**Kick-off memo: reach grabber for picking fruit**

Gardeners with a few apple, pear or orange trees want to pick from the ground, without a ladder. We need a reach grabber for them: a hand grip with a squeeze lever at one end and a padded claw at the other. The user closes the claw round the fruit, twists it off and lowers it. The same tool should pick up litter.

**Volume and cost**
- 50,000 a year.
- At most €6 each, ex works.

**Size and mass**
- Fruit held at least 1.2 m ahead of the squeezing hand.
- At most 1.65 m long overall, so that it fits the long parcel size.
- The open claw passes a 210 mm gap between branches.
- At most 600 g, as it is held out at arm's length.

**Grip**
- Takes round fruit of 50 to 100 mm, up to 0.5 kg, on soft faces.
- Holds the fruit against a 25 N pull on the stalk, with at most 60 N of squeeze.
- Closes empty with at most 15 N of squeeze.
- Opens by itself in any attitude when the hand lets go.

Squeeze forces are measured at the middle of the hand, 80 mm from where the lever turns.

**Strength and life**
- Bears the 60 N squeeze on a fruit at any opening.
- The claw and the grip stay fast to whatever joins them under a 200 N pull along the tool and a 3 N m twist.
- 20,000 squeezes.
- Used in rain and stored damp; it must not seize.

The tool fits no other equipment. Processes, suppliers and bought parts are open.

---

**What the hand gives and the fruit needs**

The hand gives 60 N at 80 mm from the lever's pivot, and the fruit must resist a 25 N pull. With an assumed friction of 0.6, three pads need about 14 N each. The other heavy case is the snagged claw: 200 N and 3 N m through every joint. Mass is the tightest limit.

**One fixed pole**

The 1.65 m limit allows a one-piece tool, so a telescopic pole, with its second tube, its lock and a pull member of changing length, is only cost. The tool comes out at about 1.40 m.

The pole is 24 x 0.8 mm aluminium 6063-T6 tube, 1,070 mm long, and weighs 168 g (58.3 mm² x 1,070 mm x 2.70 g/cm³). The same tube in steel weighs 490 g, which leaves far too little for the rest. A 20 mm aluminium tube saves 29 g, but a 0.5 kg fruit 1.1 m ahead of the front hand bends it by 14 mm instead of 8. I keep 24 mm.

**Three fingers that close together**

Two jaws are cheaper, but a round fruit can roll out sideways between them. Three fingers at 120 degrees centre it. They pivot in the arms of a yoke, 52 mm from the axis, and a sliding spider draws their tails back. The open tips stand on a circle of about 152 mm, which admits a 100 mm fruit, and the claw is about 186 mm across outside.

The spider runs straight while each tail swings on a 28.4 mm arc, so the two differ by up to 2.9 mm. Links would take this up with three more pieces and three more rivets. A slot in each tail costs nothing, so the price aim decides for the slot. It slants by 45 degrees. With the claw open, its rivet pulls the finger inward as hard as it pulls it back, which relieves the yoke's arm. When shut, this inward pull is nearly gone.

**A rod that is only ever pulled**

A 3.6 mm steel rod, 1,084 mm long, would bow at about 14 N if pushed (π² x 210,000 x 8.2 / 1,084²). So squeezing pulls it, and the return spring sits at the claw end, where it also keeps the rod taut. A spring in the handle would have to open the claw by pushing the rod.

A 1.5 mm wire rope would save about 78 g. With about 1 mm² of steel and half the modulus of solid wire, it would stretch about 2 mm at 190 N, out of the 3 mm of stroke that I keep spare. The rod stretches 0.1 mm.

**Lever and forces**

The rod's pin lies 25.2 mm from the lever's pivot. A swing of 45 degrees draws it back 18.3 mm and turns the fingers by 37 degrees, until the empty pads meet. At 52 degrees the lever's heel lands on the handle's roof, so once play and flex are taken up, a harder squeeze on the empty claw does not load the fingers further.

At 60 N the rod carries 252 N with the claw open (60 x 80 / 19) and 191 N with it shut (60 x 80 / 25.1). The rod's eye is its weakest section: 252 N / 4.3 mm² = 59 MPa, low for S355. Shut, the spring takes 31 N and leaves 160 N for the spider, or 53 N a finger. Each pad then presses a small fruit with about 24 N (53 x 25.5 / 57), and three pads hold about 43 N.

The spring has 34 coils of 0.9 mm wire and a rate of about 1.06 N/mm. It gives 12 N open and 31 N shut. It is slender, so it stands in a nylon cup hung in the pole's front end. As the lever swings, the rod's eye dips by up to 6.2 mm and the rod moves about 0.8 mm aside at the cup's floor, so the hole there is 5.4 mm wide and leaves it 0.9 mm.

**Nylon where the shapes are, steel where the threads are**

Handle, lever, yoke, spider and fingers are PA6-GF30. Die-cast aluminium has twice the density, and the mass limit rules it out. At 50,000 a year, injection moulds pay for themselves.

- Handle and lever part down the middle. Slides form the handle's socket, underside and screw pilots, and the lever's channel.
- Yoke and spider draw along the axis, so their arms are open channels. A central sprue fills the three arms alike and is then drilled out.
- Fingers, at 150,000 a year, get two plain mould halves. Pivot hole and slot lie along the pull, so no slide is needed.
- Pads are TPE moulded over the fingers. The sleeve is TPE blown off its core.
- The rod is stock wire with a flattened eye and a rolled M4 thread. It screws into a cold-headed, hardened stem, which slides in the yoke's nose and carries the spider.

**Joining to a thin tube**

Drafted sockets would hold the tube only at their floors, so each has four straight ribs, 0.2 mm tight over the diameter. Two ST2.9 tapping screws lock each joint. Pull and twist put about 163 N on each yoke screw (100 N along, 129 N round), or 70 MPa on the tube wall. The yoke's screws are 6.5 mm long and stop 2.4 mm short of the spring cup; the handle's 9.5 mm screws would hit it.

Screws, nuts, washers and shoulder rivets are bought. The rivets' shoulders are 0.2 mm longer than their forks are wide, so setting them does not pinch the joint.

**Order of assembly**

1. Rivet the rod's eye into the lever.
2. Thread the handle over the rod and set the pivot rivet.
3. Push the sleeve on the pole, pass the pole over the rod, press it into the handle and drive two screws.
4. Insert cup and spring, and screw on the stem.
5. Press on the yoke and drive its screws.
6. Fit the plain nut, the spider between its washers, and the lock nut.
7. Rivet in the padded fingers.
8. Set the nuts so that the pads meet 7 degrees before the lever's heel lands. This takes up the length errors of pole and rod.

**Check against the brief**

- Reach 1.2 m: met, about 1.24 m from lever pivot to fruit.
- Length 1.65 m: met, 1.40 m.
- Gap of 210 mm: met, about 186 mm.
- Mass 600 g: not shown yet; the estimate of 581 g is only 3% under. The stiffer pole and the solid rod are paid for in reach: if both were 100 mm longer, they would add about 24 g (15.7 + 8.0) and the tool would miss by about 5 g. As higher pad crowns may use up the rest, the first complete pickers must be weighed.
- Fruit of 50 to 100 mm: missed in part. All three pads press fruit from 60 mm up. From 50 to 60 mm it is only caged, and a 50 mm fruit pushed right down may wedge between the pad heels. The pads' crowns must stand more than 5 mm higher ((60 - 50) / 2), to press such fruit and hold it against the pull. Their shape toward the heels has to be worked out and tried, and may add at most 19 g (600 - 581).
- 25 N pull: to be tested; about 43 N at a friction of 0.6. The weight of a 0.5 kg fruit, 4.9 N, is the lighter case. Missed below 60 mm, where a caged fruit can be pulled off.
- Litter: to be tested with cans, wrappers and bags. The shut tips stand on a circle of about 8 mm, so thin pieces are held only where the pads' edges meet. If they slip out, the tips must be reshaped along with the crowns.
- Closing with 15 N: to be tested; 9.7 N before friction (31 x 25.1 / 80).
- Opening by itself: to be tested; the spring never gives less than about 12 N, and the rod weighs 0.85 N.
- 60 N squeeze: to be tested. The stem is the weak spot. If one finger catches a branch, up to 240 N acts 26.5 mm off the axis. That is 6.4 N m if the stem takes it alone, and its thread yields at about 4.1. Before release I must work out how much the yoke's nose and the other fingers take. If more than 4.1 is left, the stem must become M6, which yields at about 6.8; its thicker shank alone takes about 6 g of the 19 g left.
- 200 N and 3 N m: to be tested. The yoke's screws bite in only about 2 mm of nylon and the tube wall, so they need a driver with a clutch.
- 20,000 squeezes: to be tested; the spring wire sees about 620 MPa with the claw shut, before curvature is counted.
- Rain: to be tested. Steel is zinc plated, the pole is bare aluminium, and the handle drains through its open underside.
- €6: not costed; moulds, pieces and assembly time must be priced and added up before release. The fixed pole, the slots in place of links and the fingers' plain moulds serve it.

Still open: the lever's channel has sharp inside corners, which notch the nylon and must be rounded before the mould is cut. The shut-offs in the moulds of yoke and spider slope only 0.6 degrees and will wear, so they must be hardened inserts that can be replaced. One trade-off: there is no catch to hold the claw shut in storage.

The model that follows still has the lower pad crowns. The higher ones must be in before we release the picker: without them it can lose your smallest fruit.

design.py (build123d, millimetres) builds the pieces and their assembly, and ends with product, the parts list, where each made piece names the folder of its shop programs. Its other words: bodies: what moves as one, the first standing still; joins: how the copies of a body hold; joints: a tree, each at 0 in the pose drawn; stops: copies that meet at the end of a range; loops: pins that close a linkage; springs: their two ends; order: each copy with the way it comes from, and how far; show: about six seconds of the product at work; stands: false if it is held, hung or bolted down; along: threaded on before the wire is fixed; in_place: wound, tied or threaded where it sits; carries: the load of its use; yearly: how many are made in a year; spec: the ratings, loads, sizes and flows of such a product; turn: leaves its place by turning.

FILE: design.py
"""Three-finger long-reach picker: a pistol lever pulls a rod that closes a padded claw."""
from math import cos, radians, sin, tan

from build123d import *


DRAFT, WALL = 0.6, 3  # of the mouldings
HEIGHT = 98  # the pole's axis above the floor; x runs along it from the lever's pivot

# Pole and sleeve
POLE_D, POLE_START, POLE_L = 24, 24, 1070
POLE_WALL = 0.8
SOCKET_D = 29.6
SOCKET_FIT, SOCKET_BORE = POLE_D - 0.2, POLE_D + 0.3  # over and between the ribs that grip the stock 24 mm tube
CRUSH_R, CRUSH_ANGLE, LEAD_IN = 1, 45, 2
SLEEVE_L, SLEEVE_D, SLEEVE_BEAD = 128, 29.2, 32.4  # as moulded; the body is 30 across on the tube
REAR_CREST, REAR_BEAD_L, FRONT_CREST, FRONT_BEAD_L = 7, 18, 3, 11  # from the sleeve's ends
SLEEVE_BORE = POLE_D - 1  # as moulded; stretched 4% over the tube

# Fasteners
RIVET_D, RIVET_HOLE, RIVET_HEAD, RIVET_DOME = 4, 4.2, 7, 1.2  # shoulder rivets
RIVET_PLAY, TENON_D, ROLL_D, ROLL_H = 0.2, 3, 4.8, 0.6  # the shoulder is so much longer than its fork is wide
RIVET_WASHER_D, RIVET_WASHER_T = 7, 0.5  # M3; the hollow tenon is rolled over it
FORK_W, LEVER_W, HANDLE_W = 9.8, 13.4, 22.4
SCREW_D, SCREW_L, YOKE_SCREW_L, PILOT = 2.9, 9.5, 6.5, 2.3  # tapping screws ST2.9; those in the yoke stop short of the spring cup
SCREW_BOSS_D, SCREW_SEAT = 6.2, 18.4  # the seat from the pole's axis
SCREW_HEAD_D, SCREW_HEAD_H = 5.5, 2.4
NUT_AF, NUT_H, COLLAR_D, LOCK_NUT_H = 8, 4.7, 7.5, 6.2  # M5, plain and with a nylon insert
WASHER_D, WASHER_T = 10, 1  # M5

# Handle
PALM_W = 20.4
HANDLE_END, BELLY = 73, -SOCKET_D / 2
HANDLE_ROWS = [  # x, underside, top, width, height of the crown, of the keel
    (-105, -9.5, -8, 7, 0.8, 0.4),
    (-104, -10, -5.5, 14, 2.5, 1),
    (-100, -8.5, -1, 18, 4, 1.5),
    (-91, -4.5, 5.5, 19.5, 5.5, 2),
    (-77, 0.5, 13, 20, 5.5, 2),
    (-62, 5.5, 19.5, PALM_W, 5.5, 2),
    (-48, 10, 24.5, PALM_W, 5.5, 2),
    (-37, 13, 28, 21, 5.5, 2),
    (-31, 14.5, 31, 21.3, 5.5, 2),
    (-28, 15, 36, 21.5, 5.5, 2),
    (-25, 15.5, 39.5, 21.7, 5.5, 2),
    (-20, 15.5, 39.5, 22, 5.5, 2),
    (-11, 13.5, 37.5, HANDLE_W, 5.5, 2),
    (-3, 9, 36, HANDLE_W, 5.5, 3),
    (4, 2, 34.5, HANDLE_W, 6, 6),
    (11, -6, 33, 22.8, 7.5, 9),
    (17, -11.5, 31.5, 24, 12, 12),
    (24, -14.5, 30, 27.6, 21, 14.5),
    (31, BELLY, 28, SOCKET_D, 26.5, -BELLY),
    (38, BELLY, 25.5, SOCKET_D, 24.5, -BELLY),
    (45, BELLY, 23, SOCKET_D, 22, -BELLY),
    (52, BELLY, 20.5, SOCKET_D, 19.5, -BELLY),
    (59, BELLY, 18, SOCKET_D, 17, -BELLY),
    (66, BELLY, 16.5, SOCKET_D, 15.5, -BELLY),
    (HANDLE_END, BELLY, 15.5, SOCKET_D, 14.5, -BELLY)]
STOP_X = 22  # the socket's rear face, on which the open lever rests
NOTCH = [(-12, -30), (STOP_X - 1, -30), (STOP_X - 1, 4.5), (13, 4.5), (-1, 11.5), (-12, 13)]  # bares the rod's rivet
CHANNEL_W = LEVER_W + 0.8  # at the pivot
RELIEF, RELIEF_TOP = [(7, -6.5), (STOP_X - 0.8, -9.2), (STOP_X - 0.8, 9.2), (7, 6.5)], 17  # cores out the cheeks beside the socket
ROOF = [(-103, -12), (-96, -1.5), (-62, 16), (-28, 27.5), (-23, 36.7), (STOP_X - 0.5, 27.1)]  # of the channel
TEARDROP = [(24, 13.8), (54, 14), (54, 15.8), (24, 25)]
TEARDROP_WEB = 2.4  # between the two pockets
HANDLE_SCREWS = (28.5, 64)

# Lever; its outline is x, z, corner radius
LEVER_SWING, LEVER_STOP = 45, 52  # the pads meet; the heel lands, once play and flex are taken up
PIVOT_Z, ROD_PIN_X = 19, 16.5
PIVOT, ROOF_REAR, ROOF_FRONT = Vector(0, PIVOT_Z), Vector(ROOF[-2]), Vector(ROOF[-1])
HEEL = [PIVOT + (ROOF_REAR + (ROOF_FRONT - ROOF_REAR).normalized() * along - PIVOT).rotate(Axis.Z, LEVER_STOP)
        for along in (12, 21)]  # the flat that a hard squeeze lays on the roof
LEVER_OUTLINE = [
    (STOP_X, 6, 8), (STOP_X, -15, 3), (15.5, -19, 6), (14.5, -48, 70), (3, -78, 18), (7.5, -92.5, 4), (-1.5, -100.5, 5),
    (-9.5, -88, 18), (-2.5, -55, 150), (1.5, -15, 150), (0.5, 12.5, 4), (-17, 15, 2.6), *[(p.X, p.Y, 2.6) for p in HEEL], (4, 26, 8)]
LEVER_CHANNEL = [(-40, -98), (-2, -95), (3.5, -91), (0, -77), (11.3, -47), (12.5, -18), (17, -13.5), (18, -9), (-40, -7)]
LEVER_SLOT = [(-40, -12), (17, -10), (17.5, -6.5), (30, -5.5), (30, 30), (-40, 30)]  # through the head
EYE_GAP, SLOT_DRAFT = 3, 1.5  # the slot is narrowest at the rod's eye, to keep its rivet from bending

# Yoke, from the mouth of its socket
FINGERS = 3
YOKE_L, YOKE_PARTING, NOSE_D = 44, 24, 26
MOUTH_D, MOUTH_L = 28.2, 7
YOKE_DEPTH, GUIDE_D = 30, 5.8
YOKE_SCREW_Z, YOKE_SEAT = 11, 14.3  # two screws through ribs on the far side, their heads on flats
YOKE_SEATS = [Rot(0, 0, way * CRUSH_ANGLE) * Pos(YOKE_SEAT, 0, YOKE_SCREW_Z) * Rot(0, 90, 0) for way in (1, -1)]
YOKE_X = POLE_START + POLE_L - YOKE_DEPTH
KNUCKLE_R, KNUCKLE_Z = 52, 115  # the fingers' pivots
ARM_ANGLE, ARM_DEPTH, ARM_ROUND = 24, 12, 2.5
ARM_L, ARM_TIP, FORK_DEPTH = 95, 5, 8.5  # behind and past the rivet; the open fork behind it
ARM_FOOT, KNEE_R = (12.5, 18.5), 8  # the arm's back turns in to the socket
FORK_GAP = 4.7  # at the rivets of yoke and spider
ROOT_BLEND, CROTCH_R = 2, 4

# Spider, from its rear face
SPIDER_Z, HUB_D, HUB_H = 106.5, 18.5, 10
SPIDER_X = YOKE_X + SPIDER_Z
NUT_POCKET, NUT_SEAT, HUB_HOLE = 13.5, 4, 5.2
TAIL_R, TAIL_Z, CRANK_ANGLE, CRANK_DEPTH, SPIDER_ROUND = 26.5, 21, 32, 9.5, 1

# Finger and pad, from the pivot: x outward, y forward
FINGER_T, EYE_R = FORK_GAP - 0.3, 5  # EYE_R also round the slot
TAIL = Vector(TAIL_R - KNUCKLE_R, SPIDER_Z + TAIL_Z - KNUCKLE_Z)
SLOT_ANGLE, SLOT_AHEAD, SLOT_BEHIND = 45, 0.8, 3.5  # slanted, so that its rivet draws the knuckle inward against the grip
SLOT_WAY = Vector(-1, 0).rotate(Axis.Z, -SLOT_ANGLE)
FINGER_BACK = [(EYE_R, 0), (8, 16), (18.5, 28), (27, 38), (34, 51), (38.3, 65), (40, 76)]
FINGER_THROAT = [(-EYE_R, 0), (-7, 6.5), (-13, 9.5)]  # between tail and pivot
RIB_FROM, RIB_TO = -94, -6  # degrees round the pad's centre
PAD_CENTRE, PAD_R, PAD_T, PAD_FROM, PAD_TO = Vector(-14.5, 82.5), 48, 6.5, -109, 37
PAD_W, PAD_FLARE, PAD_TIP_R = 28.5, 5.5, 12  # the width halfway; degrees a side
PAD_CROWN = [0, 0.5, 3.5, 7.5, 9, 8.5, 5.5, 2, 0]
PAD_DRAFT = 0.6  # each face falls away so far to the edges
KEEL_T, KEEL_H, KEEL_FROM, KEEL_TO = 3.3, 7, -70, 10  # bears the crown
BLADE_R, BLADE_T, BLADE_W, BLADE_FROM, BLADE_TO = PAD_R + 3.3, 3.3, 20, -104, 28  # inside the pad
MARK_ANGLE, MARK_D = 17, 3.5  # left by the pin that steadies the blade in the mould

# Stem, rod and spring; spring and hand both pull the rod taut
STEM_D, STEM_PITCH, STEM_THREAD, STEM_L = 5, 0.8, 23, 97  # M5; thread to spare each way takes up the errors in length of pole and rod
BOSS_D, BOSS_L, BOSS_CONE = 7, 12, 2  # the stem's tapped end, on which the spring bears
STEM_Z = 24  # its rear face, from the mouth of the yoke
STEM_X = YOKE_X + STEM_Z
THREAD_D, THREAD_PITCH, THREAD_L, THREAD_IN = 4, 0.7, 10, 7  # THREAD_IN lies in the stem
TAP_OVERSIZE = 0.1  # M4 6H + 0.1: pitch diameter 3.65 to 3.76, for the rod's 3.63 as rolled and plated; no stock nut runs on the rod
TAP_DRILL, TAP_DEPTH, DRILL_DEPTH = THREAD_D - THREAD_PITCH + TAP_OVERSIZE, THREAD_IN + 1.5, THREAD_IN + 3.5
ROD_D, EYE_L, EYE_END, EYE_HOLE = 3.6, 16, 5.5, RIVET_D + 0.1  # the stock wire next above the pitch diameter of M4
ROD_START = ROD_PIN_X - EYE_END
ROD_L = STEM_X + THREAD_IN - ROD_START
SPRING_D, SPRING_WIRE, SPRING_COILS, SPRING_FREE, SPRING_L = 6.6, 0.9, 34, 71, 60
CUP_RIM, CUP_FLANGE, CUP_SPIGOT = SOCKET_FIT - 0.2, 2, 3
CUP_BORE, CUP_WALL = 7.4, 1.2
CUP_X = YOKE_X + YOKE_DEPTH + CUP_FLANGE
CUP_DEPTH = CUP_X - STEM_X + SPRING_L

UP = (Align.CENTER, Align.CENTER, Align.MIN)
DOWN = (Align.CENTER, Align.CENTER, Align.MAX)


def wedge(plane, width, at, draft):
    """A drafted slab across the plane's x: so wide at y = at, and wider toward +y for a positive draft."""
    reach = 130
    near, far = (width / 2 + way * reach * tan(radians(draft)) for way in (-1, 1))
    with BuildPart() as slab:
        with BuildSketch(plane):
            Polygon((-near, at - reach), (near, at - reach), (far, at + reach), (-far, at + reach), align=None)
        extrude(amount=reach, both=True)
    return slab.part


def make_pole():
    with BuildPart() as pole:
        with BuildSketch():
            Circle(POLE_D / 2)
            Circle(POLE_D / 2 - POLE_WALL, mode=Mode.SUBTRACT)
        extrude(amount=POLE_L)
        with Locations(Plane.XZ.offset(POLE_D / 2)), Locations(*[(0, x - POLE_START) for x in HANDLE_SCREWS]):
            Hole(PILOT / 2, WALL)
        with Locations((0, 0, YOKE_X - POLE_START)), Locations(*YOKE_SEATS):
            Hole(PILOT / 2, 2 * WALL)
    return pole.part


def make_sleeve():
    bore, body, bead = SLEEVE_BORE / 2, SLEEVE_D / 2, SLEEVE_BEAD / 2
    with BuildPart() as sleeve:
        with BuildSketch(Plane.XZ):
            with BuildLine():
                Polyline((body, SLEEVE_L), (bore, SLEEVE_L), (bore, 0), (body, 0))
                Spline((body, 0), (bead - 0.3, REAR_CREST), (body, REAR_BEAD_L), tangents=((1, 2), (0, 1)))
                Line((body, REAR_BEAD_L), (body, SLEEVE_L - FRONT_BEAD_L))
                Spline((body, SLEEVE_L - FRONT_BEAD_L), (bead, SLEEVE_L - FRONT_CREST), (body, SLEEVE_L), tangents=((0, 1), (-2, 1)))
            make_face()
        revolve(axis=Axis.Z)
    return sleeve.part


def tube_seat(depth):
    """A drafted socket from its mouth at z = 0, less four straight crush ribs that grip the tube."""
    mouth = SOCKET_BORE / 2 + depth * tan(radians(DRAFT))
    with BuildPart() as seat:
        Cone(mouth, SOCKET_BORE / 2, depth, align=UP)
        with PolarLocations(SOCKET_FIT / 2 + CRUSH_R, 4, start_angle=CRUSH_ANGLE):
            Cylinder(CRUSH_R, depth, align=UP, mode=Mode.SUBTRACT)
        Cone(mouth + 0.1, SOCKET_FIT / 2 - 0.1, LEAD_IN, align=UP)
    return seat.part


def handle_section(x, bottom, top, width, crown, keel):
    with BuildSketch(Plane.YZ.offset(x)) as section:
        with BuildLine():
            upper = EllipticalCenterArc((0, top - crown), width / 2, crown, arc_size=180)
            lower = EllipticalCenterArc((0, bottom + keel), width / 2, keel, start_angle=180, arc_size=180)
            Line(upper @ 1, lower @ 0)
            Line(lower @ 1, upper @ 0)
        make_face()
    return section.sketch


def handle_channel():
    """The hollow under palm grip and hump, in which the lever swings."""
    open_to = -60
    with BuildPart() as channel:
        with BuildSketch(Plane.XZ) as side:
            Polygon((ROOF[0][0] - 1, open_to), (STOP_X, open_to), (STOP_X, 0), *ROOF[::-1], align=None)
            fillet(side.vertices().filter_by_position(Axis.X, -100, -20), 4)
        extrude(amount=HANDLE_W, both=True)
        add(wedge(Plane.YZ, CHANNEL_W, PIVOT_Z, -DRAFT), mode=Mode.INTERSECT)
        fillet([e for e in channel.edges() if abs(e.center().Y) > 1 and e.bounding_box().min.Z > -13 and e.center().X < 15], 2.3)
        with BuildSketch(Plane.XY.offset(RELIEF_TOP)):
            Polygon(*RELIEF, align=None)
        extrude(amount=open_to - RELIEF_TOP, taper=-DRAFT)
    return channel.part


def handle_bore():
    """The tube's seat, and the rod's way through its floor."""
    seat = tube_seat(HANDLE_END - POLE_START)
    with BuildPart() as bore:
        with Locations(Plane((HANDLE_END, 0, 0), x_dir=(0, 1, 0), z_dir=(-1, 0, 0))):
            add(seat)
            Cylinder(POLE_D / 2 - 1, HANDLE_END - STOP_X + 4, align=UP)
    return bore.part


def make_handle():
    sections, hollows = [handle_section(*row) for row in HANDLE_ROWS], [handle_channel(), handle_bore()]
    with BuildPart() as handle:
        loft(sections)
        with BuildSketch(Plane.XZ) as notch:
            Polygon(*NOTCH, align=None)
            fillet(notch.vertices().sort_by_distance(NOTCH[2])[0], 4)
            fillet(notch.vertices().sort_by_distance(NOTCH[3])[0], 12)
        extrude(amount=SOCKET_D, taper=-2, both=True, mode=Mode.SUBTRACT)
        with BuildSketch(Plane.XZ.offset(TEARDROP_WEB / 2)) as teardrop:
            Polygon(*TEARDROP, align=None)
            fillet(teardrop.vertices().group_by(Axis.X)[0], 3.5)
            fillet(teardrop.vertices().group_by(Axis.X)[-1], 0.8)
        pocket = extrude(amount=SOCKET_D / 2, taper=-1, mode=Mode.SUBTRACT)
        mirror(pocket, Plane.XZ, mode=Mode.SUBTRACT)
        with Locations(*[(x, 0, -SCREW_SEAT) for x in HANDLE_SCREWS]):
            Cone(SCREW_BOSS_D / 2, SCREW_BOSS_D / 2 + 0.4, SCREW_SEAT - POLE_D / 2, align=UP)
            Cylinder(PILOT / 2, SCREW_L, align=UP, mode=Mode.SUBTRACT)
        add(hollows, mode=Mode.SUBTRACT)
        with Locations(Plane.XZ), Locations((0, PIVOT_Z)):
            Hole(RIVET_HOLE / 2)
    return handle.part


def tapered_hollow(outline, slab):
    """A core with this side view, as thick as the slab."""
    with BuildPart() as hollow:
        with BuildSketch(Plane.XZ):
            Polygon(*outline, align=None)
        extrude(amount=LEVER_W, both=True)
        add(slab, mode=Mode.INTERSECT)
    return hollow.part


def lever_hollow():
    rearward = Plane.XY.rotated((0, 0, 90))
    channel = tapered_hollow(LEVER_CHANNEL, wedge(rearward, LEVER_W - 2 * WALL, 0, DRAFT))
    return channel + tapered_hollow(LEVER_SLOT, wedge(rearward, EYE_GAP, -ROD_PIN_X, SLOT_DRAFT))


def make_lever():
    hollow = lever_hollow()
    with BuildPart() as lever:
        with BuildSketch(Plane.XZ) as side:
            Polygon(*[corner[:2] for corner in LEVER_OUTLINE[::-1]], align=None)
            for x, z, radius in LEVER_OUTLINE:
                fillet(side.vertices().sort_by_distance((x, z))[0], radius)
        extrude(amount=LEVER_W / 2, taper=1)
        fillet(lever.edges().group_by(Axis.Y)[0], 2.3)
        mirror(about=Plane.XZ)
        add(hollow, mode=Mode.SUBTRACT)
        with Locations(Plane.XZ), Locations((0, PIVOT_Z), (ROD_PIN_X, 0)):
            Hole(RIVET_HOLE / 2)
    return lever.part


def slant(r, z, angle, out, along):
    """A point of an arm that leans out by angle through its rivet at r, z."""
    s, c = sin(radians(angle)), cos(radians(angle))
    return r + out * c + along * s, z - out * s + along * c


def arm_point(out, along):
    return slant(KNUCKLE_R, KNUCKLE_Z, ARM_ANGLE, out, along)


def fork_gap(outline, rivet_z):
    """The channel of an arm, open toward the claw."""
    return tapered_hollow(outline, wedge(Plane.YZ, FORK_GAP, rivet_z, DRAFT))


def arm_gap():
    floor = ARM_DEPTH / 2 - WALL
    knee, eye = arm_point(floor, 1 - ARM_L), arm_point(floor, -FORK_DEPTH)
    inner, outer, front = SOCKET_D / 2 - 0.3, KNUCKLE_R + ARM_DEPTH, KNUCKLE_Z + 2 * ARM_DEPTH
    return fork_gap([(inner, knee[1] - 2), knee, eye, (outer, eye[1]), (outer, front), (inner - 2, front)], KNUCKLE_Z)


def make_yoke(drilled=True):
    half, outer = ARM_DEPTH / 2, SOCKET_D / 2
    slab, gap, bore = wedge(Plane.YZ, FORK_W, KNUCKLE_Z, -DRAFT), arm_gap(), yoke_bore()
    knee, tip = arm_point(half, -ARM_L), arm_point(-half, ARM_TIP)
    crotch = (KNUCKLE_R - half / cos(radians(ARM_ANGLE)) - (KNUCKLE_Z - YOKE_L) * tan(radians(ARM_ANGLE)), YOKE_L)
    with BuildPart() as socket:
        with BuildSketch(Plane.XZ) as side:
            Polygon((0, 0), (MOUTH_D / 2, 0), (outer - 0.2, MOUTH_L), (outer, YOKE_PARTING), (NOSE_D / 2, YOKE_L), (0, YOKE_L), align=None)
            for z in (MOUTH_L, YOKE_PARTING):
                fillet(side.vertices().sort_by_distance((outer, z))[0], 30)
        revolve(axis=Axis.Z)
    with BuildPart() as arm:
        with BuildSketch(Plane.XZ) as side:
            Polygon(ARM_FOOT, knee, arm_point(half, ARM_TIP), tip, crotch, (STEM_D, YOKE_L), (STEM_D, ARM_FOOT[1]), align=None)
            for corner, radius in ((knee, KNEE_R), (tip, ARM_TIP - 1), (crotch, CROTCH_R)):
                fillet(side.vertices().sort_by_distance(corner)[0], radius)
        extrude(amount=FORK_W, both=True)
        add(slab, mode=Mode.INTERSECT)
        fillet(arm.edges().sort_by(SortBy.LENGTH)[-2:], ARM_ROUND)
        if drilled:
            with Locations(Plane.XZ), Locations((KNUCKLE_R, KNUCKLE_Z)):
                Hole(RIVET_HOLE / 2)
    with BuildPart() as yoke:
        add(socket.part, rotation=(0, 0, 180))
        with PolarLocations(0, FINGERS):
            add(arm.part)
        fillet([edge for edge in yoke.edges(Select.NEW) if edge.center().Z < YOKE_L - 1], ROOT_BLEND)
        with PolarLocations(0, FINGERS):
            add(gap, mode=Mode.SUBTRACT)
        with Locations(*YOKE_SEATS):
            with Locations(Rot(0, DRAFT, 0) * Pos(-SCREW_HEAD_D / 2 - 0.5, 0, 0)):
                Box(2 * YOKE_SCREW_Z, 2 * SCREW_HEAD_D, WALL, align=(Align.MIN, Align.CENTER, Align.MIN), mode=Mode.SUBTRACT)
            if drilled:
                Hole(PILOT / 2, 2 * WALL)
        add(bore, mode=Mode.SUBTRACT)
        if drilled:
            Hole(GUIDE_D / 2)
    return yoke.part


def yoke_bore():
    """The seat of tube and spring cup, and the room for the stem's boss."""
    depth = YOKE_DEPTH + CUP_FLANGE
    seat = tube_seat(depth)
    with BuildPart() as room:
        add(seat)
        with Locations((0, 0, depth)):
            Cone(POLE_D / 2 - 1.5, POLE_D / 2 - 2.3, YOKE_L - WALL - depth, align=UP)
    return room.part


def crank_point(out, z):
    """The point at height z on a spider arm's line that lies so far out from its rivet."""
    return TAIL_R + out / cos(radians(CRANK_ANGLE)) - (TAIL_Z - z) * tan(radians(CRANK_ANGLE)), z


def spider_gap():
    floor, inner, outer, front = CRANK_DEPTH / 2 - WALL, HUB_D / 2 + 0.5, TAIL_R + CRANK_DEPTH, TAIL_Z + CRANK_DEPTH
    eye = crank_point(floor, TAIL_Z - FORK_DEPTH)
    return fork_gap([(inner, WALL), crank_point(floor, WALL), eye, (outer, eye[1]), (outer, front), (inner - 0.4, front)], TAIL_Z)


def make_spider(drilled=True):
    half, gap, slab = CRANK_DEPTH / 2, spider_gap(), wedge(Plane.YZ, FORK_W, TAIL_Z, -DRAFT)
    back, tip, front = (slant(TAIL_R, TAIL_Z, CRANK_ANGLE, *p) for p in ((half, 0), (0, half), (-half, 0)))
    with BuildPart() as arm:
        with BuildSketch(Plane.XZ) as side:
            with BuildLine():
                Polyline(front, crank_point(-half, HUB_H), (0, HUB_H), (0, 0), crank_point(half, 0), back)
                ThreePointArc(back, tip, front)
            make_face()
            fillet(side.vertices().sort_by_distance(crank_point(half, 0))[0], 5)
            fillet(side.vertices().sort_by_distance(crank_point(-half, HUB_H))[0], 2)
        extrude(amount=FORK_W, both=True)
        add(slab, mode=Mode.INTERSECT)
        fillet([e for e in arm.edges() if abs(e.center().Y) > 1 and e.center().X > 1], SPIDER_ROUND)
        add(gap, mode=Mode.SUBTRACT)
        if drilled:
            with Locations(Plane.XZ), Locations((TAIL_R, TAIL_Z)):
                Hole(RIVET_HOLE / 2)
    with BuildPart() as spider:
        with BuildSketch():
            Circle(HUB_D / 2)
        extrude(amount=HUB_H, taper=1)
        with PolarLocations(0, FINGERS):
            add(arm.part)
        with BuildSketch(Plane.XY.offset(HUB_H)):
            Circle(NUT_POCKET / 2)
        extrude(amount=NUT_SEAT - HUB_H, taper=1, mode=Mode.SUBTRACT)
        if drilled:
            Hole(HUB_HOLE / 2)
    return spider.part


def on_arc(radius, angle):
    return PAD_CENTRE + Vector(radius, 0).rotate(Axis.Z, angle)


def radial(angle):
    """A plane through the pad's centre: x outward at this angle, y across the pad."""
    return Plane(PAD_CENTRE, x_dir=on_arc(1, angle) - PAD_CENTRE, z_dir=on_arc(1, angle - 90) - PAD_CENTRE)

def make_blade():
    """The finger's spoon, with a keel under the pad's crown."""
    inner, outer, thin = BLADE_R - BLADE_T / 2, BLADE_R + BLADE_T / 2, BLADE_W * tan(radians(1))
    flare = wedge(Plane(PAD_CENTRE, x_dir=(0, 0, -1), z_dir=radial((BLADE_FROM + BLADE_TO) / 2).x_dir), BLADE_W, 0, PAD_FLARE)
    with BuildPart() as blade:
        with BuildSketch(radial(BLADE_FROM)):
            Polygon((inner, 0), (inner + thin, -BLADE_W), (outer - thin, -BLADE_W), (outer, 0), (outer - thin, BLADE_W), (inner + thin, BLADE_W), align=None)
        revolve(axis=Axis(PAD_CENTRE, (0, 0, 1)), revolution_arc=BLADE_TO - BLADE_FROM)
        add(flare, mode=Mode.INTERSECT)
        with BuildSketch():
            with BuildLine():
                keel = ThreePointArc(on_arc(BLADE_R, KEEL_FROM), on_arc(inner - KEEL_H, (KEEL_FROM + KEEL_TO) / 2), on_arc(BLADE_R, KEEL_TO))
                RadiusArc(keel @ 1, keel @ 0, BLADE_R)
            make_face()
        extrude(amount=KEEL_T / 2, both=True)
    return blade.part


def make_finger():
    blade, root, tip = make_blade(), on_arc(BLADE_R, RIB_FROM), on_arc(BLADE_R, RIB_TO)
    ahead, behind, aside = TAIL + SLOT_WAY * SLOT_AHEAD, TAIL - SLOT_WAY * SLOT_BEHIND, SLOT_WAY.rotate(Axis.Z, 90)
    with BuildPart() as finger:
        with BuildSketch():
            with BuildLine():
                RadiusArc(FINGER_THROAT[0], FINGER_BACK[0], -EYE_R)
                Spline(*FINGER_BACK, tangents=((0, 1), (0.1, 1)))
                Line(FINGER_BACK[-1], tip)
                RadiusArc(tip, root, BLADE_R)
                throat = Spline(*FINGER_THROAT, behind - SLOT_WAY * EYE_R, tangents=((0, 1), aside))
                hook = JernArc(throat @ 1, aside, EYE_R, -90)
                flank = Line(hook @ 1, ahead + aside * EYE_R)
                nose = JernArc(flank @ 1, SLOT_WAY, EYE_R - 0.5, -90)
                TangentArc(nose @ 1, root, tangent=nose % 1)
            make_face()
        extrude(amount=FINGER_T / 2, both=True)
        fillet(finger.edges().filter_by(Plane.XY), 0.6)
        with BuildSketch():
            Circle(RIVET_HOLE / 2)
            SlotCenterPoint((ahead + behind) / 2, ahead, RIVET_HOLE)
        extrude(amount=FINGER_T, both=True, mode=Mode.SUBTRACT)
        add(blade)
    return finger.part


def pad_mark():
    with BuildPart() as pin:
        with Locations(Plane(on_arc(BLADE_R, MARK_ANGLE), z_dir=(1, 0, 0))):
            Cylinder(MARK_D / 2, PAD_R, align=UP)
    return pin.part


def pad_section(angle, crown):
    half = PAD_W / 2 + PAD_R * sin(radians(angle - (PAD_FROM + PAD_TO) / 2)) * tan(radians(PAD_FLARE))
    ridge, face, back = PAD_R - crown, PAD_R + PAD_DRAFT + crown / 6, PAD_R + PAD_T - PAD_DRAFT
    slope = ridge + (face - ridge) / 3
    with BuildSketch(radial(angle)) as section:
        with BuildLine():
            Spline((face, -half), (slope, -half / 2), (ridge, 0), (slope, half / 2), (face, half))
            Line((face, half), (back, half))
            Spline((back, half), (PAD_R + PAD_T, 0), (back, -half))
            Line((back, -half), (face, -half))
        make_face()
    return section.sketch


def make_pad():
    step = (PAD_TO - PAD_FROM) / (len(PAD_CROWN) - 1)
    sections, cores = [pad_section(PAD_FROM + k * step, crown) for k, crown in enumerate(PAD_CROWN)], [make_finger(), pad_mark()]
    with BuildPart() as pad:
        loft(sections)
        corners = pad.edges().sort_by(SortBy.LENGTH)[:4].sort_by(Axis.Y)
        fillet(corners[2:], PAD_TIP_R)
        fillet(corners[:2], 3)
        fillet([edge for face in pad.faces().sort_by(SortBy.AREA)[-2:] for edge in face.edges()], 2)
        add(cores, mode=Mode.SUBTRACT)
    return pad.part


def make_rod():
    thick, wide = 0.4 * ROD_D, 1.96 * ROD_D  # the hammered eye
    with BuildPart() as rod:
        Box(thick, wide, EYE_L, align=UP)
        with BuildSketch(Plane.XY.offset(EYE_L)):
            Rectangle(thick, wide)
        with BuildSketch(Plane.XY.offset(EYE_L + 1.2 * ROD_D)):
            Circle(ROD_D / 2)
        loft()
        with Locations((0, 0, ROD_L)):
            Cylinder(ROD_D / 2, ROD_L - EYE_L - 1.2 * ROD_D, align=DOWN)
            Cylinder(THREAD_D / 2, THREAD_L, align=DOWN)  # rolled M4
        with Locations(Plane.YZ), Locations((0, EYE_END)):
            Hole(EYE_HOLE / 2)
    return rod.part


def make_stem():
    """The rod's stiff front end: it runs in the yoke's nose and carries the spider."""
    boss, shank = BOSS_D / 2, STEM_D / 2
    with BuildPart() as stem:
        with BuildSketch(Plane.XZ):
            Polygon((0, 0), (boss, 0), (boss, BOSS_L), (shank, BOSS_L + BOSS_CONE), (shank, STEM_L), (0, STEM_L), align=None)
        revolve(axis=Axis.Z)
        Cylinder(THREAD_D / 2, TAP_DEPTH, align=UP, mode=Mode.SUBTRACT)  # tapped M4, oversize
        Cylinder(TAP_DRILL / 2, DRILL_DEPTH, align=UP, mode=Mode.SUBTRACT)
    return stem.part


def make_cup():
    """Seat of the spring, hung in the tube's front end and centred there by a spigot."""
    bore, mouth = CUP_BORE / 2, CUP_BORE / 2 + CUP_DEPTH * tan(radians(DRAFT))
    guide, rim, spigot = ROD_D / 2 + 0.9, CUP_RIM / 2, POLE_D / 2 - POLE_WALL - 0.1  # the rod tilts as its eye follows the lever
    floor, skirt = -CUP_DEPTH - CUP_FLANGE, -CUP_FLANGE - CUP_SPIGOT
    with BuildPart() as cup:
        with BuildSketch(Plane.XZ):
            Polygon((guide, floor), (bore + CUP_WALL, floor), (mouth + CUP_WALL, -CUP_FLANGE), (spigot - 1.5, -CUP_FLANGE), (spigot - 1.3, skirt), (spigot - 0.3, skirt),
                    (spigot, -CUP_FLANGE), (rim, -CUP_FLANGE), (rim, 0), (mouth, 0), (bore, -CUP_DEPTH), (guide, -CUP_DEPTH), align=None)
        revolve(axis=Axis.Z)
    return cup.part


def ring(outer, bore, length):
    with BuildPart() as tube:
        Cylinder(outer / 2, length, align=UP)
        Hole(bore / 2)
    return tube.part


def make_spring():
    return ring(SPRING_D, SPRING_D - 2 * SPRING_WIRE, SPRING_L)


def make_washer():
    return ring(WASHER_D, STEM_D + 0.3, WASHER_T)


def make_rivet_washer():
    return ring(RIVET_WASHER_D, TENON_D + 0.2, RIVET_WASHER_T)


def make_nut(locking=False):
    with BuildPart() as nut:
        with BuildSketch():
            RegularPolygon(NUT_AF / 2, 6, major_radius=False)
        extrude(amount=NUT_H)
        with BuildSketch(Plane.XZ) as turned:
            Rectangle(0.58 * NUT_AF, NUT_H, align=Align.MIN)
            chamfer(turned.vertices().group_by(Axis.X)[-1], 0.5)
        revolve(axis=Axis.Z, mode=Mode.INTERSECT)
        if locking:
            Cylinder(COLLAR_D / 2, LOCK_NUT_H, align=UP)
            chamfer(nut.edges().group_by(Axis.Z)[-1], 0.5)
        Hole(STEM_D / 2)
    return nut.part


def make_screw(length):
    head = SCREW_HEAD_D / 2
    with BuildPart() as screw:
        with BuildSketch(Plane.XZ) as half:
            Polygon((0, -length), (0.3, -length), (SCREW_D / 2, 2.3 - length), (SCREW_D / 2, 0), (head, 0), (head, SCREW_HEAD_H), (0, SCREW_HEAD_H), align=None)
            fillet(half.vertices().sort_by_distance((head, SCREW_HEAD_H))[0], 1.2)
        revolve(axis=Axis.Z)
        with Locations((0, 0, SCREW_HEAD_H)):
            for turn in (0, 90):
                Box(2.8, 0.7, 1.4, rotation=(0, 0, turn), align=DOWN, mode=Mode.SUBTRACT)
    return screw.part


def shoulder(width):
    """The end of a rivet's shoulder, from the middle of a fork so wide."""
    return -(width + RIVET_PLAY) / 2


def make_rivet(width):
    """A shoulder rivet as set: its washer takes the setting force, and the fork stays free."""
    end, shank, tenon, head, roll = shoulder(width), RIVET_D / 2, TENON_D / 2, RIVET_HEAD / 2, ROLL_D / 2
    seat = end - RIVET_WASHER_T
    with BuildPart() as rivet:
        with BuildSketch(Plane.XZ):
            with BuildLine():
                Polyline((roll, seat), (tenon, seat), (tenon, end), (shank, end), (shank, -end), (head, -end), (head, RIVET_DOME / 4 - end))
                TangentArc((0, RIVET_DOME - end), (head, RIVET_DOME / 4 - end), tangent=(1, 0))
                Polyline((0, RIVET_DOME - end), (0, end), (roll - 2 * ROLL_H, seat))
                ThreePointArc((roll - 2 * ROLL_H, seat), (roll - ROLL_H, seat - ROLL_H), (roll, seat))
            make_face()
        revolve(axis=Axis.Z)
    return rivet.part


def on_pole(x):
    """A place on the pole's axis: z along it, x toward the far finger."""
    return Location(Plane((x, 0, HEIGHT), x_dir=(0, 1, 0), z_dir=(1, 0, 0)))


GRIP = Pos(0, 0, HEIGHT)
ACROSS = Rot(90, 0, 0)
ARMS = [on_pole(YOKE_X) * Rot(0, 0, 360 / FINGERS * k) for k in range(FINGERS)]
KNUCKLES = [arm * Pos(KNUCKLE_R, 0, KNUCKLE_Z) * ACROSS for arm in ARMS]
TAILS = [knuckle * Pos(TAIL) for knuckle in KNUCKLES]
RIVETS = [place * Rot(turn, 0, 0) for place, turn in zip(KNUCKLES + TAILS, (0, 180, 0) * 2)]  # heads to the near side
LEVER_RIVET, ROD_RIVET = GRIP * Pos(0, 0, PIVOT_Z) * ACROSS, GRIP * Pos(ROD_PIN_X, 0, 0) * ACROSS
FORKS = [*[(place, FORK_W) for place in RIVETS], (LEVER_RIVET, HANDLE_W), (ROD_RIVET, LEVER_W)]

if __name__ == "__main__":
    finger, pad, claw_rivet = make_finger(), make_pad(), make_rivet(FORK_W)
    screw, yoke_screw, washer, rivet_washer = make_screw(SCREW_L), make_screw(YOKE_SCREW_L), make_washer(), make_rivet_washer()
    assembly = Compound(children=[
        on_pole(POLE_START) * make_pole(),  # Pole-1
        on_pole(HANDLE_END) * make_sleeve(),  # Sleeve-1
        GRIP * make_handle(),  # Handle-1
        GRIP * make_lever(),  # Lever-1
        LEVER_RIVET * make_rivet(HANDLE_W),  # Lever rivet-1
        ROD_RIVET * make_rivet(LEVER_W),  # Rod rivet-1
        *[GRIP * Pos(x, 0, -SCREW_SEAT) * Rot(180, 0, 0) * screw for x in HANDLE_SCREWS],  # Screw
        on_pole(YOKE_X) * make_yoke(),  # Yoke-1
        *[on_pole(YOKE_X) * seat * yoke_screw for seat in YOKE_SEATS],  # Yoke screw
        on_pole(ROD_START) * make_rod(),  # Pull rod-1
        on_pole(CUP_X) * make_cup(),  # Spring cup-1
        on_pole(STEM_X - SPRING_L) * make_spring(),  # Return spring-1
        on_pole(STEM_X) * make_stem(),  # Stem-1
        on_pole(SPIDER_X - WASHER_T - NUT_H) * make_nut(),  # Nut-1
        *[on_pole(x) * washer for x in (SPIDER_X - WASHER_T, SPIDER_X + NUT_SEAT)],  # Washer
        on_pole(SPIDER_X) * make_spider(),  # Spider-1
        on_pole(SPIDER_X + NUT_SEAT + WASHER_T) * make_nut(locking=True),  # Lock nut-1
        *[place * finger for place in KNUCKLES],  # Finger
        *[place * pad for place in KNUCKLES],  # Pad
        *[place * claw_rivet for place in RIVETS],  # Claw rivet
        *[place * Pos(0, 0, shoulder(width) - RIVET_WASHER_T) * rivet_washer for place, width in FORKS],  # Rivet washer
    ])


def point(x, z=0):
    return [x, 0, HEIGHT + z]


def way_of(place, *local):
    return list((place * Pos(*local)).position - place.position)


def rivet(width):
    return {"bought": f"semi-tubular shoulder rivet, shoulder 4 x {width + RIVET_PLAY:.1f}, tenon 3, oval head, steel", "material": "zinc steel", "finish": "zinc steel", "set": True}


def thread(male, d, pitch, start, end):
    return {"male": male, "d": d, "pitch": pitch, "from": [0, 0, start], "to": [0, 0, end]}


def riveting(k):
    """The steps that set the rivet in fork k."""
    place = FORKS[k - 1][0]
    return [{"put": [f"Rivet washer-{k}"], "from": way_of(place, 0, 0, -1), "travel": 5}, {"put": [RIVET_NAMES[k - 1]], "from": way_of(place, 0, 0, 1), "travel": 30}]


RED = {"material": "PA6-GF30", "finish": "#d32a2c plastic"}
CLAW = list(enumerate(KNUCKLES, 1))
RIVET_NAMES = [*[f"Claw rivet-{k + 1}" for k in range(2 * FINGERS)], "Lever rivet-1", "Rod rivet-1"]
SPIDER_STACK = ["Nut-1", "Washer-1", "Spider-1", "Washer-2", "Lock nut-1"]
FRONT, REAR, BELOW = [1, 0, 0], [-1, 0, 0], [0, 0, -1]
product = {
    "name": "Three-finger long-reach picker",
    "yearly": 50000,
    "pieces": {
        "Pole": {"folder": "pole", "material": "aluminium 6063-T6", "finish": "aluminium"},
        "Sleeve": {"folder": "sleeve", "material": "TPE", "finish": "black rubber"},
        "Handle": {"folder": "handle", **RED},
        "Lever": {"folder": "lever", **RED},
        "Yoke": {"folder": "yoke", **RED},
        "Spider": {"folder": "spider", **RED},
        "Finger": {"folder": "finger", **RED},
        "Pad": {"folder": "pad", "material": "TPE", "finish": "black rubber"},
        "Pull rod": {"folder": "pull_rod", "material": "structural steel S355", "finish": "zinc steel",
                     "threads": [thread(True, THREAD_D, THREAD_PITCH, ROD_L, ROD_L - THREAD_L)]},
        "Stem": {"folder": "stem", "material": "bolt steel 23MnB4", "finish": "zinc steel",
                 "threads": [thread(True, STEM_D, STEM_PITCH, STEM_L, STEM_L - STEM_THREAD), thread(False, THREAD_D, THREAD_PITCH, 0, TAP_DEPTH)]},
        "Spring cup": {"folder": "spring_cup", "material": "PA6", "finish": "black plastic"},
        "Return spring": {"folder": "return_spring", "material": "spring steel", "finish": "zinc steel"},
        "Washer": {"bought": "ISO7089 M5"},
        "Nut": {"bought": "ISO4032 M5"},
        "Lock nut": {"bought": "ISO7040 M5"},
        "Screw": {"bought": "TAPPING 2.9x9.5", "finish": "black zinc"},
        "Yoke screw": {"bought": "TAPPING 2.9x6.5", "finish": "black zinc"},
        "Claw rivet": rivet(FORK_W),
        "Rod rivet": rivet(LEVER_W),
        "Lever rivet": rivet(HANDLE_W),
        "Rivet washer": {"bought": "ISO7089 M3"},
    },
    "bodies": {
        "frame": ["Pole-1"],
        "lever": ["Lever-1", "Rod rivet-1", "Rivet washer-8"],
        "rod": ["Pull rod-1", "Stem-1", *SPIDER_STACK, *[f"{piece}-{k + FINGERS}" for k, _ in CLAW for piece in ("Claw rivet", "Rivet washer")]],
        **{f"finger {k}": [f"Finger-{k}", f"Pad-{k}"] for k, _ in CLAW},
    },
    "joins": [
        *[[copy, "Pole-1", "press"] for copy in ("Sleeve-1", "Handle-1", "Yoke-1")],
        *[[copy, f"Rivet washer-{k}", "stake"] for k, copy in enumerate(RIVET_NAMES, 1)],
        *[[f"Pad-{k}", f"Finger-{k}", "overmould"] for k, _ in CLAW],
    ],
    "joints": [
        {"name": "squeeze", "type": "hinge", "on": "frame", "moves": "lever", "at": point(0, PIVOT_Z), "axis": [0, 1, 0], "range": [0, LEVER_SWING]},
        {"name": "pull", "type": "turn-slide", "on": "frame", "moves": "rod", "at": point(SPIDER_X + TAIL_Z), "axis": REAR, "about": [0, 1, 0]},
        *[{"name": f"curl {k}", "type": "hinge", "on": "frame", "moves": f"finger {k}", "at": list(place.position), "axis": way_of(place, 0, 0, 1)} for k, place in CLAW],
    ],
    "loops": [
        {"between": ["lever", "rod"], "at": point(ROD_PIN_X), "axis": [0, 1, 0]},
        *[{"between": [f"finger {k}", "rod"], "type": "slot", "at": list(place.position), "axis": way_of(place, 0, 0, 1), "along": way_of(place, *SLOT_WAY)} for k, place in enumerate(TAILS, 1)],
    ],
    "stops": [{"joint": "squeeze", "at": 0, "between": ["Lever-1", "Handle-1"]}, {"joint": "squeeze", "at": LEVER_SWING, "between": ["Pad-1", "Pad-2"]}],
    "springs": [{"copy": "Return spring-1", "from": ["frame", point(STEM_X - SPRING_L)], "to": ["rod", point(STEM_X)]}],
    "order": [
        {"put": ["Lever-1"]},
        {"put": ["Pull rod-1"], "from": FRONT, "travel": 20},
        *riveting(8),
        {"put": ["Handle-1"], "turn": {"at": point((STOP_X + HANDLE_END) / 2, BELLY), "axis": [0, 1, 0], "angle": 15}, "from": FRONT, "travel": ROD_L + 130},  # threaded over the rod, tail up
        *riveting(7),
        {"group": "sleeved pole", "steps": [{"put": ["Pole-1"]}, {"put": ["Sleeve-1"], "from": REAR, "travel": 190}]},
        {"put": ["@sleeved pole"], "from": FRONT, "travel": ROD_L},
        {"put": ["Screw-1", "Screw-2"], "from": BELOW, "travel": 15},
        *[{"put": [copy], "from": FRONT, "travel": 80} for copy in ("Spring cup-1", "Return spring-1", "Stem-1")],
        {"put": ["Yoke-1"], "from": FRONT, "travel": 130},
        *[{"put": [f"Yoke screw-{k}"], "from": way_of(on_pole(YOKE_X) * seat, 0, 0, 1), "travel": 15} for k, seat in enumerate(YOKE_SEATS, 1)],
        *[{"put": [copy], "from": FRONT, "travel": 40} for copy in SPIDER_STACK],
        *[step for k, _ in CLAW for step in (
            {"group": f"padded finger {k}", "steps": [{"put": [f"Finger-{k}"]}, {"put": [f"Pad-{k}"], "in_place": "poured"}]},  # injected round the finger
            {"put": [f"@padded finger {k}"], "from": FRONT, "travel": 140},
            *riveting(k), *riveting(k + FINGERS))],
    ],
    "show": [{"move": {"squeeze": angle}, "seconds": 1.5} for angle in (LEVER_SWING, 0, LEVER_SWING, 0)],
    "stands": False,
    "carries": [{"on": [f"Pad-{k}" for k, _ in CLAW], "newtons": 5}],  # a fruit of 0.5 kg
    "spec": {
        "size": [1400, None, None], "grams": 600,
        "work": [{"drive": "squeeze", "by": "hand", "out": "curl 1", "travel": 37, "newtons": 1400}],
        "loads": [{"joint": "squeeze", "newtons": 60}, {"on": "Yoke-1", "newtons": 200, "way": FRONT}],
    },
}
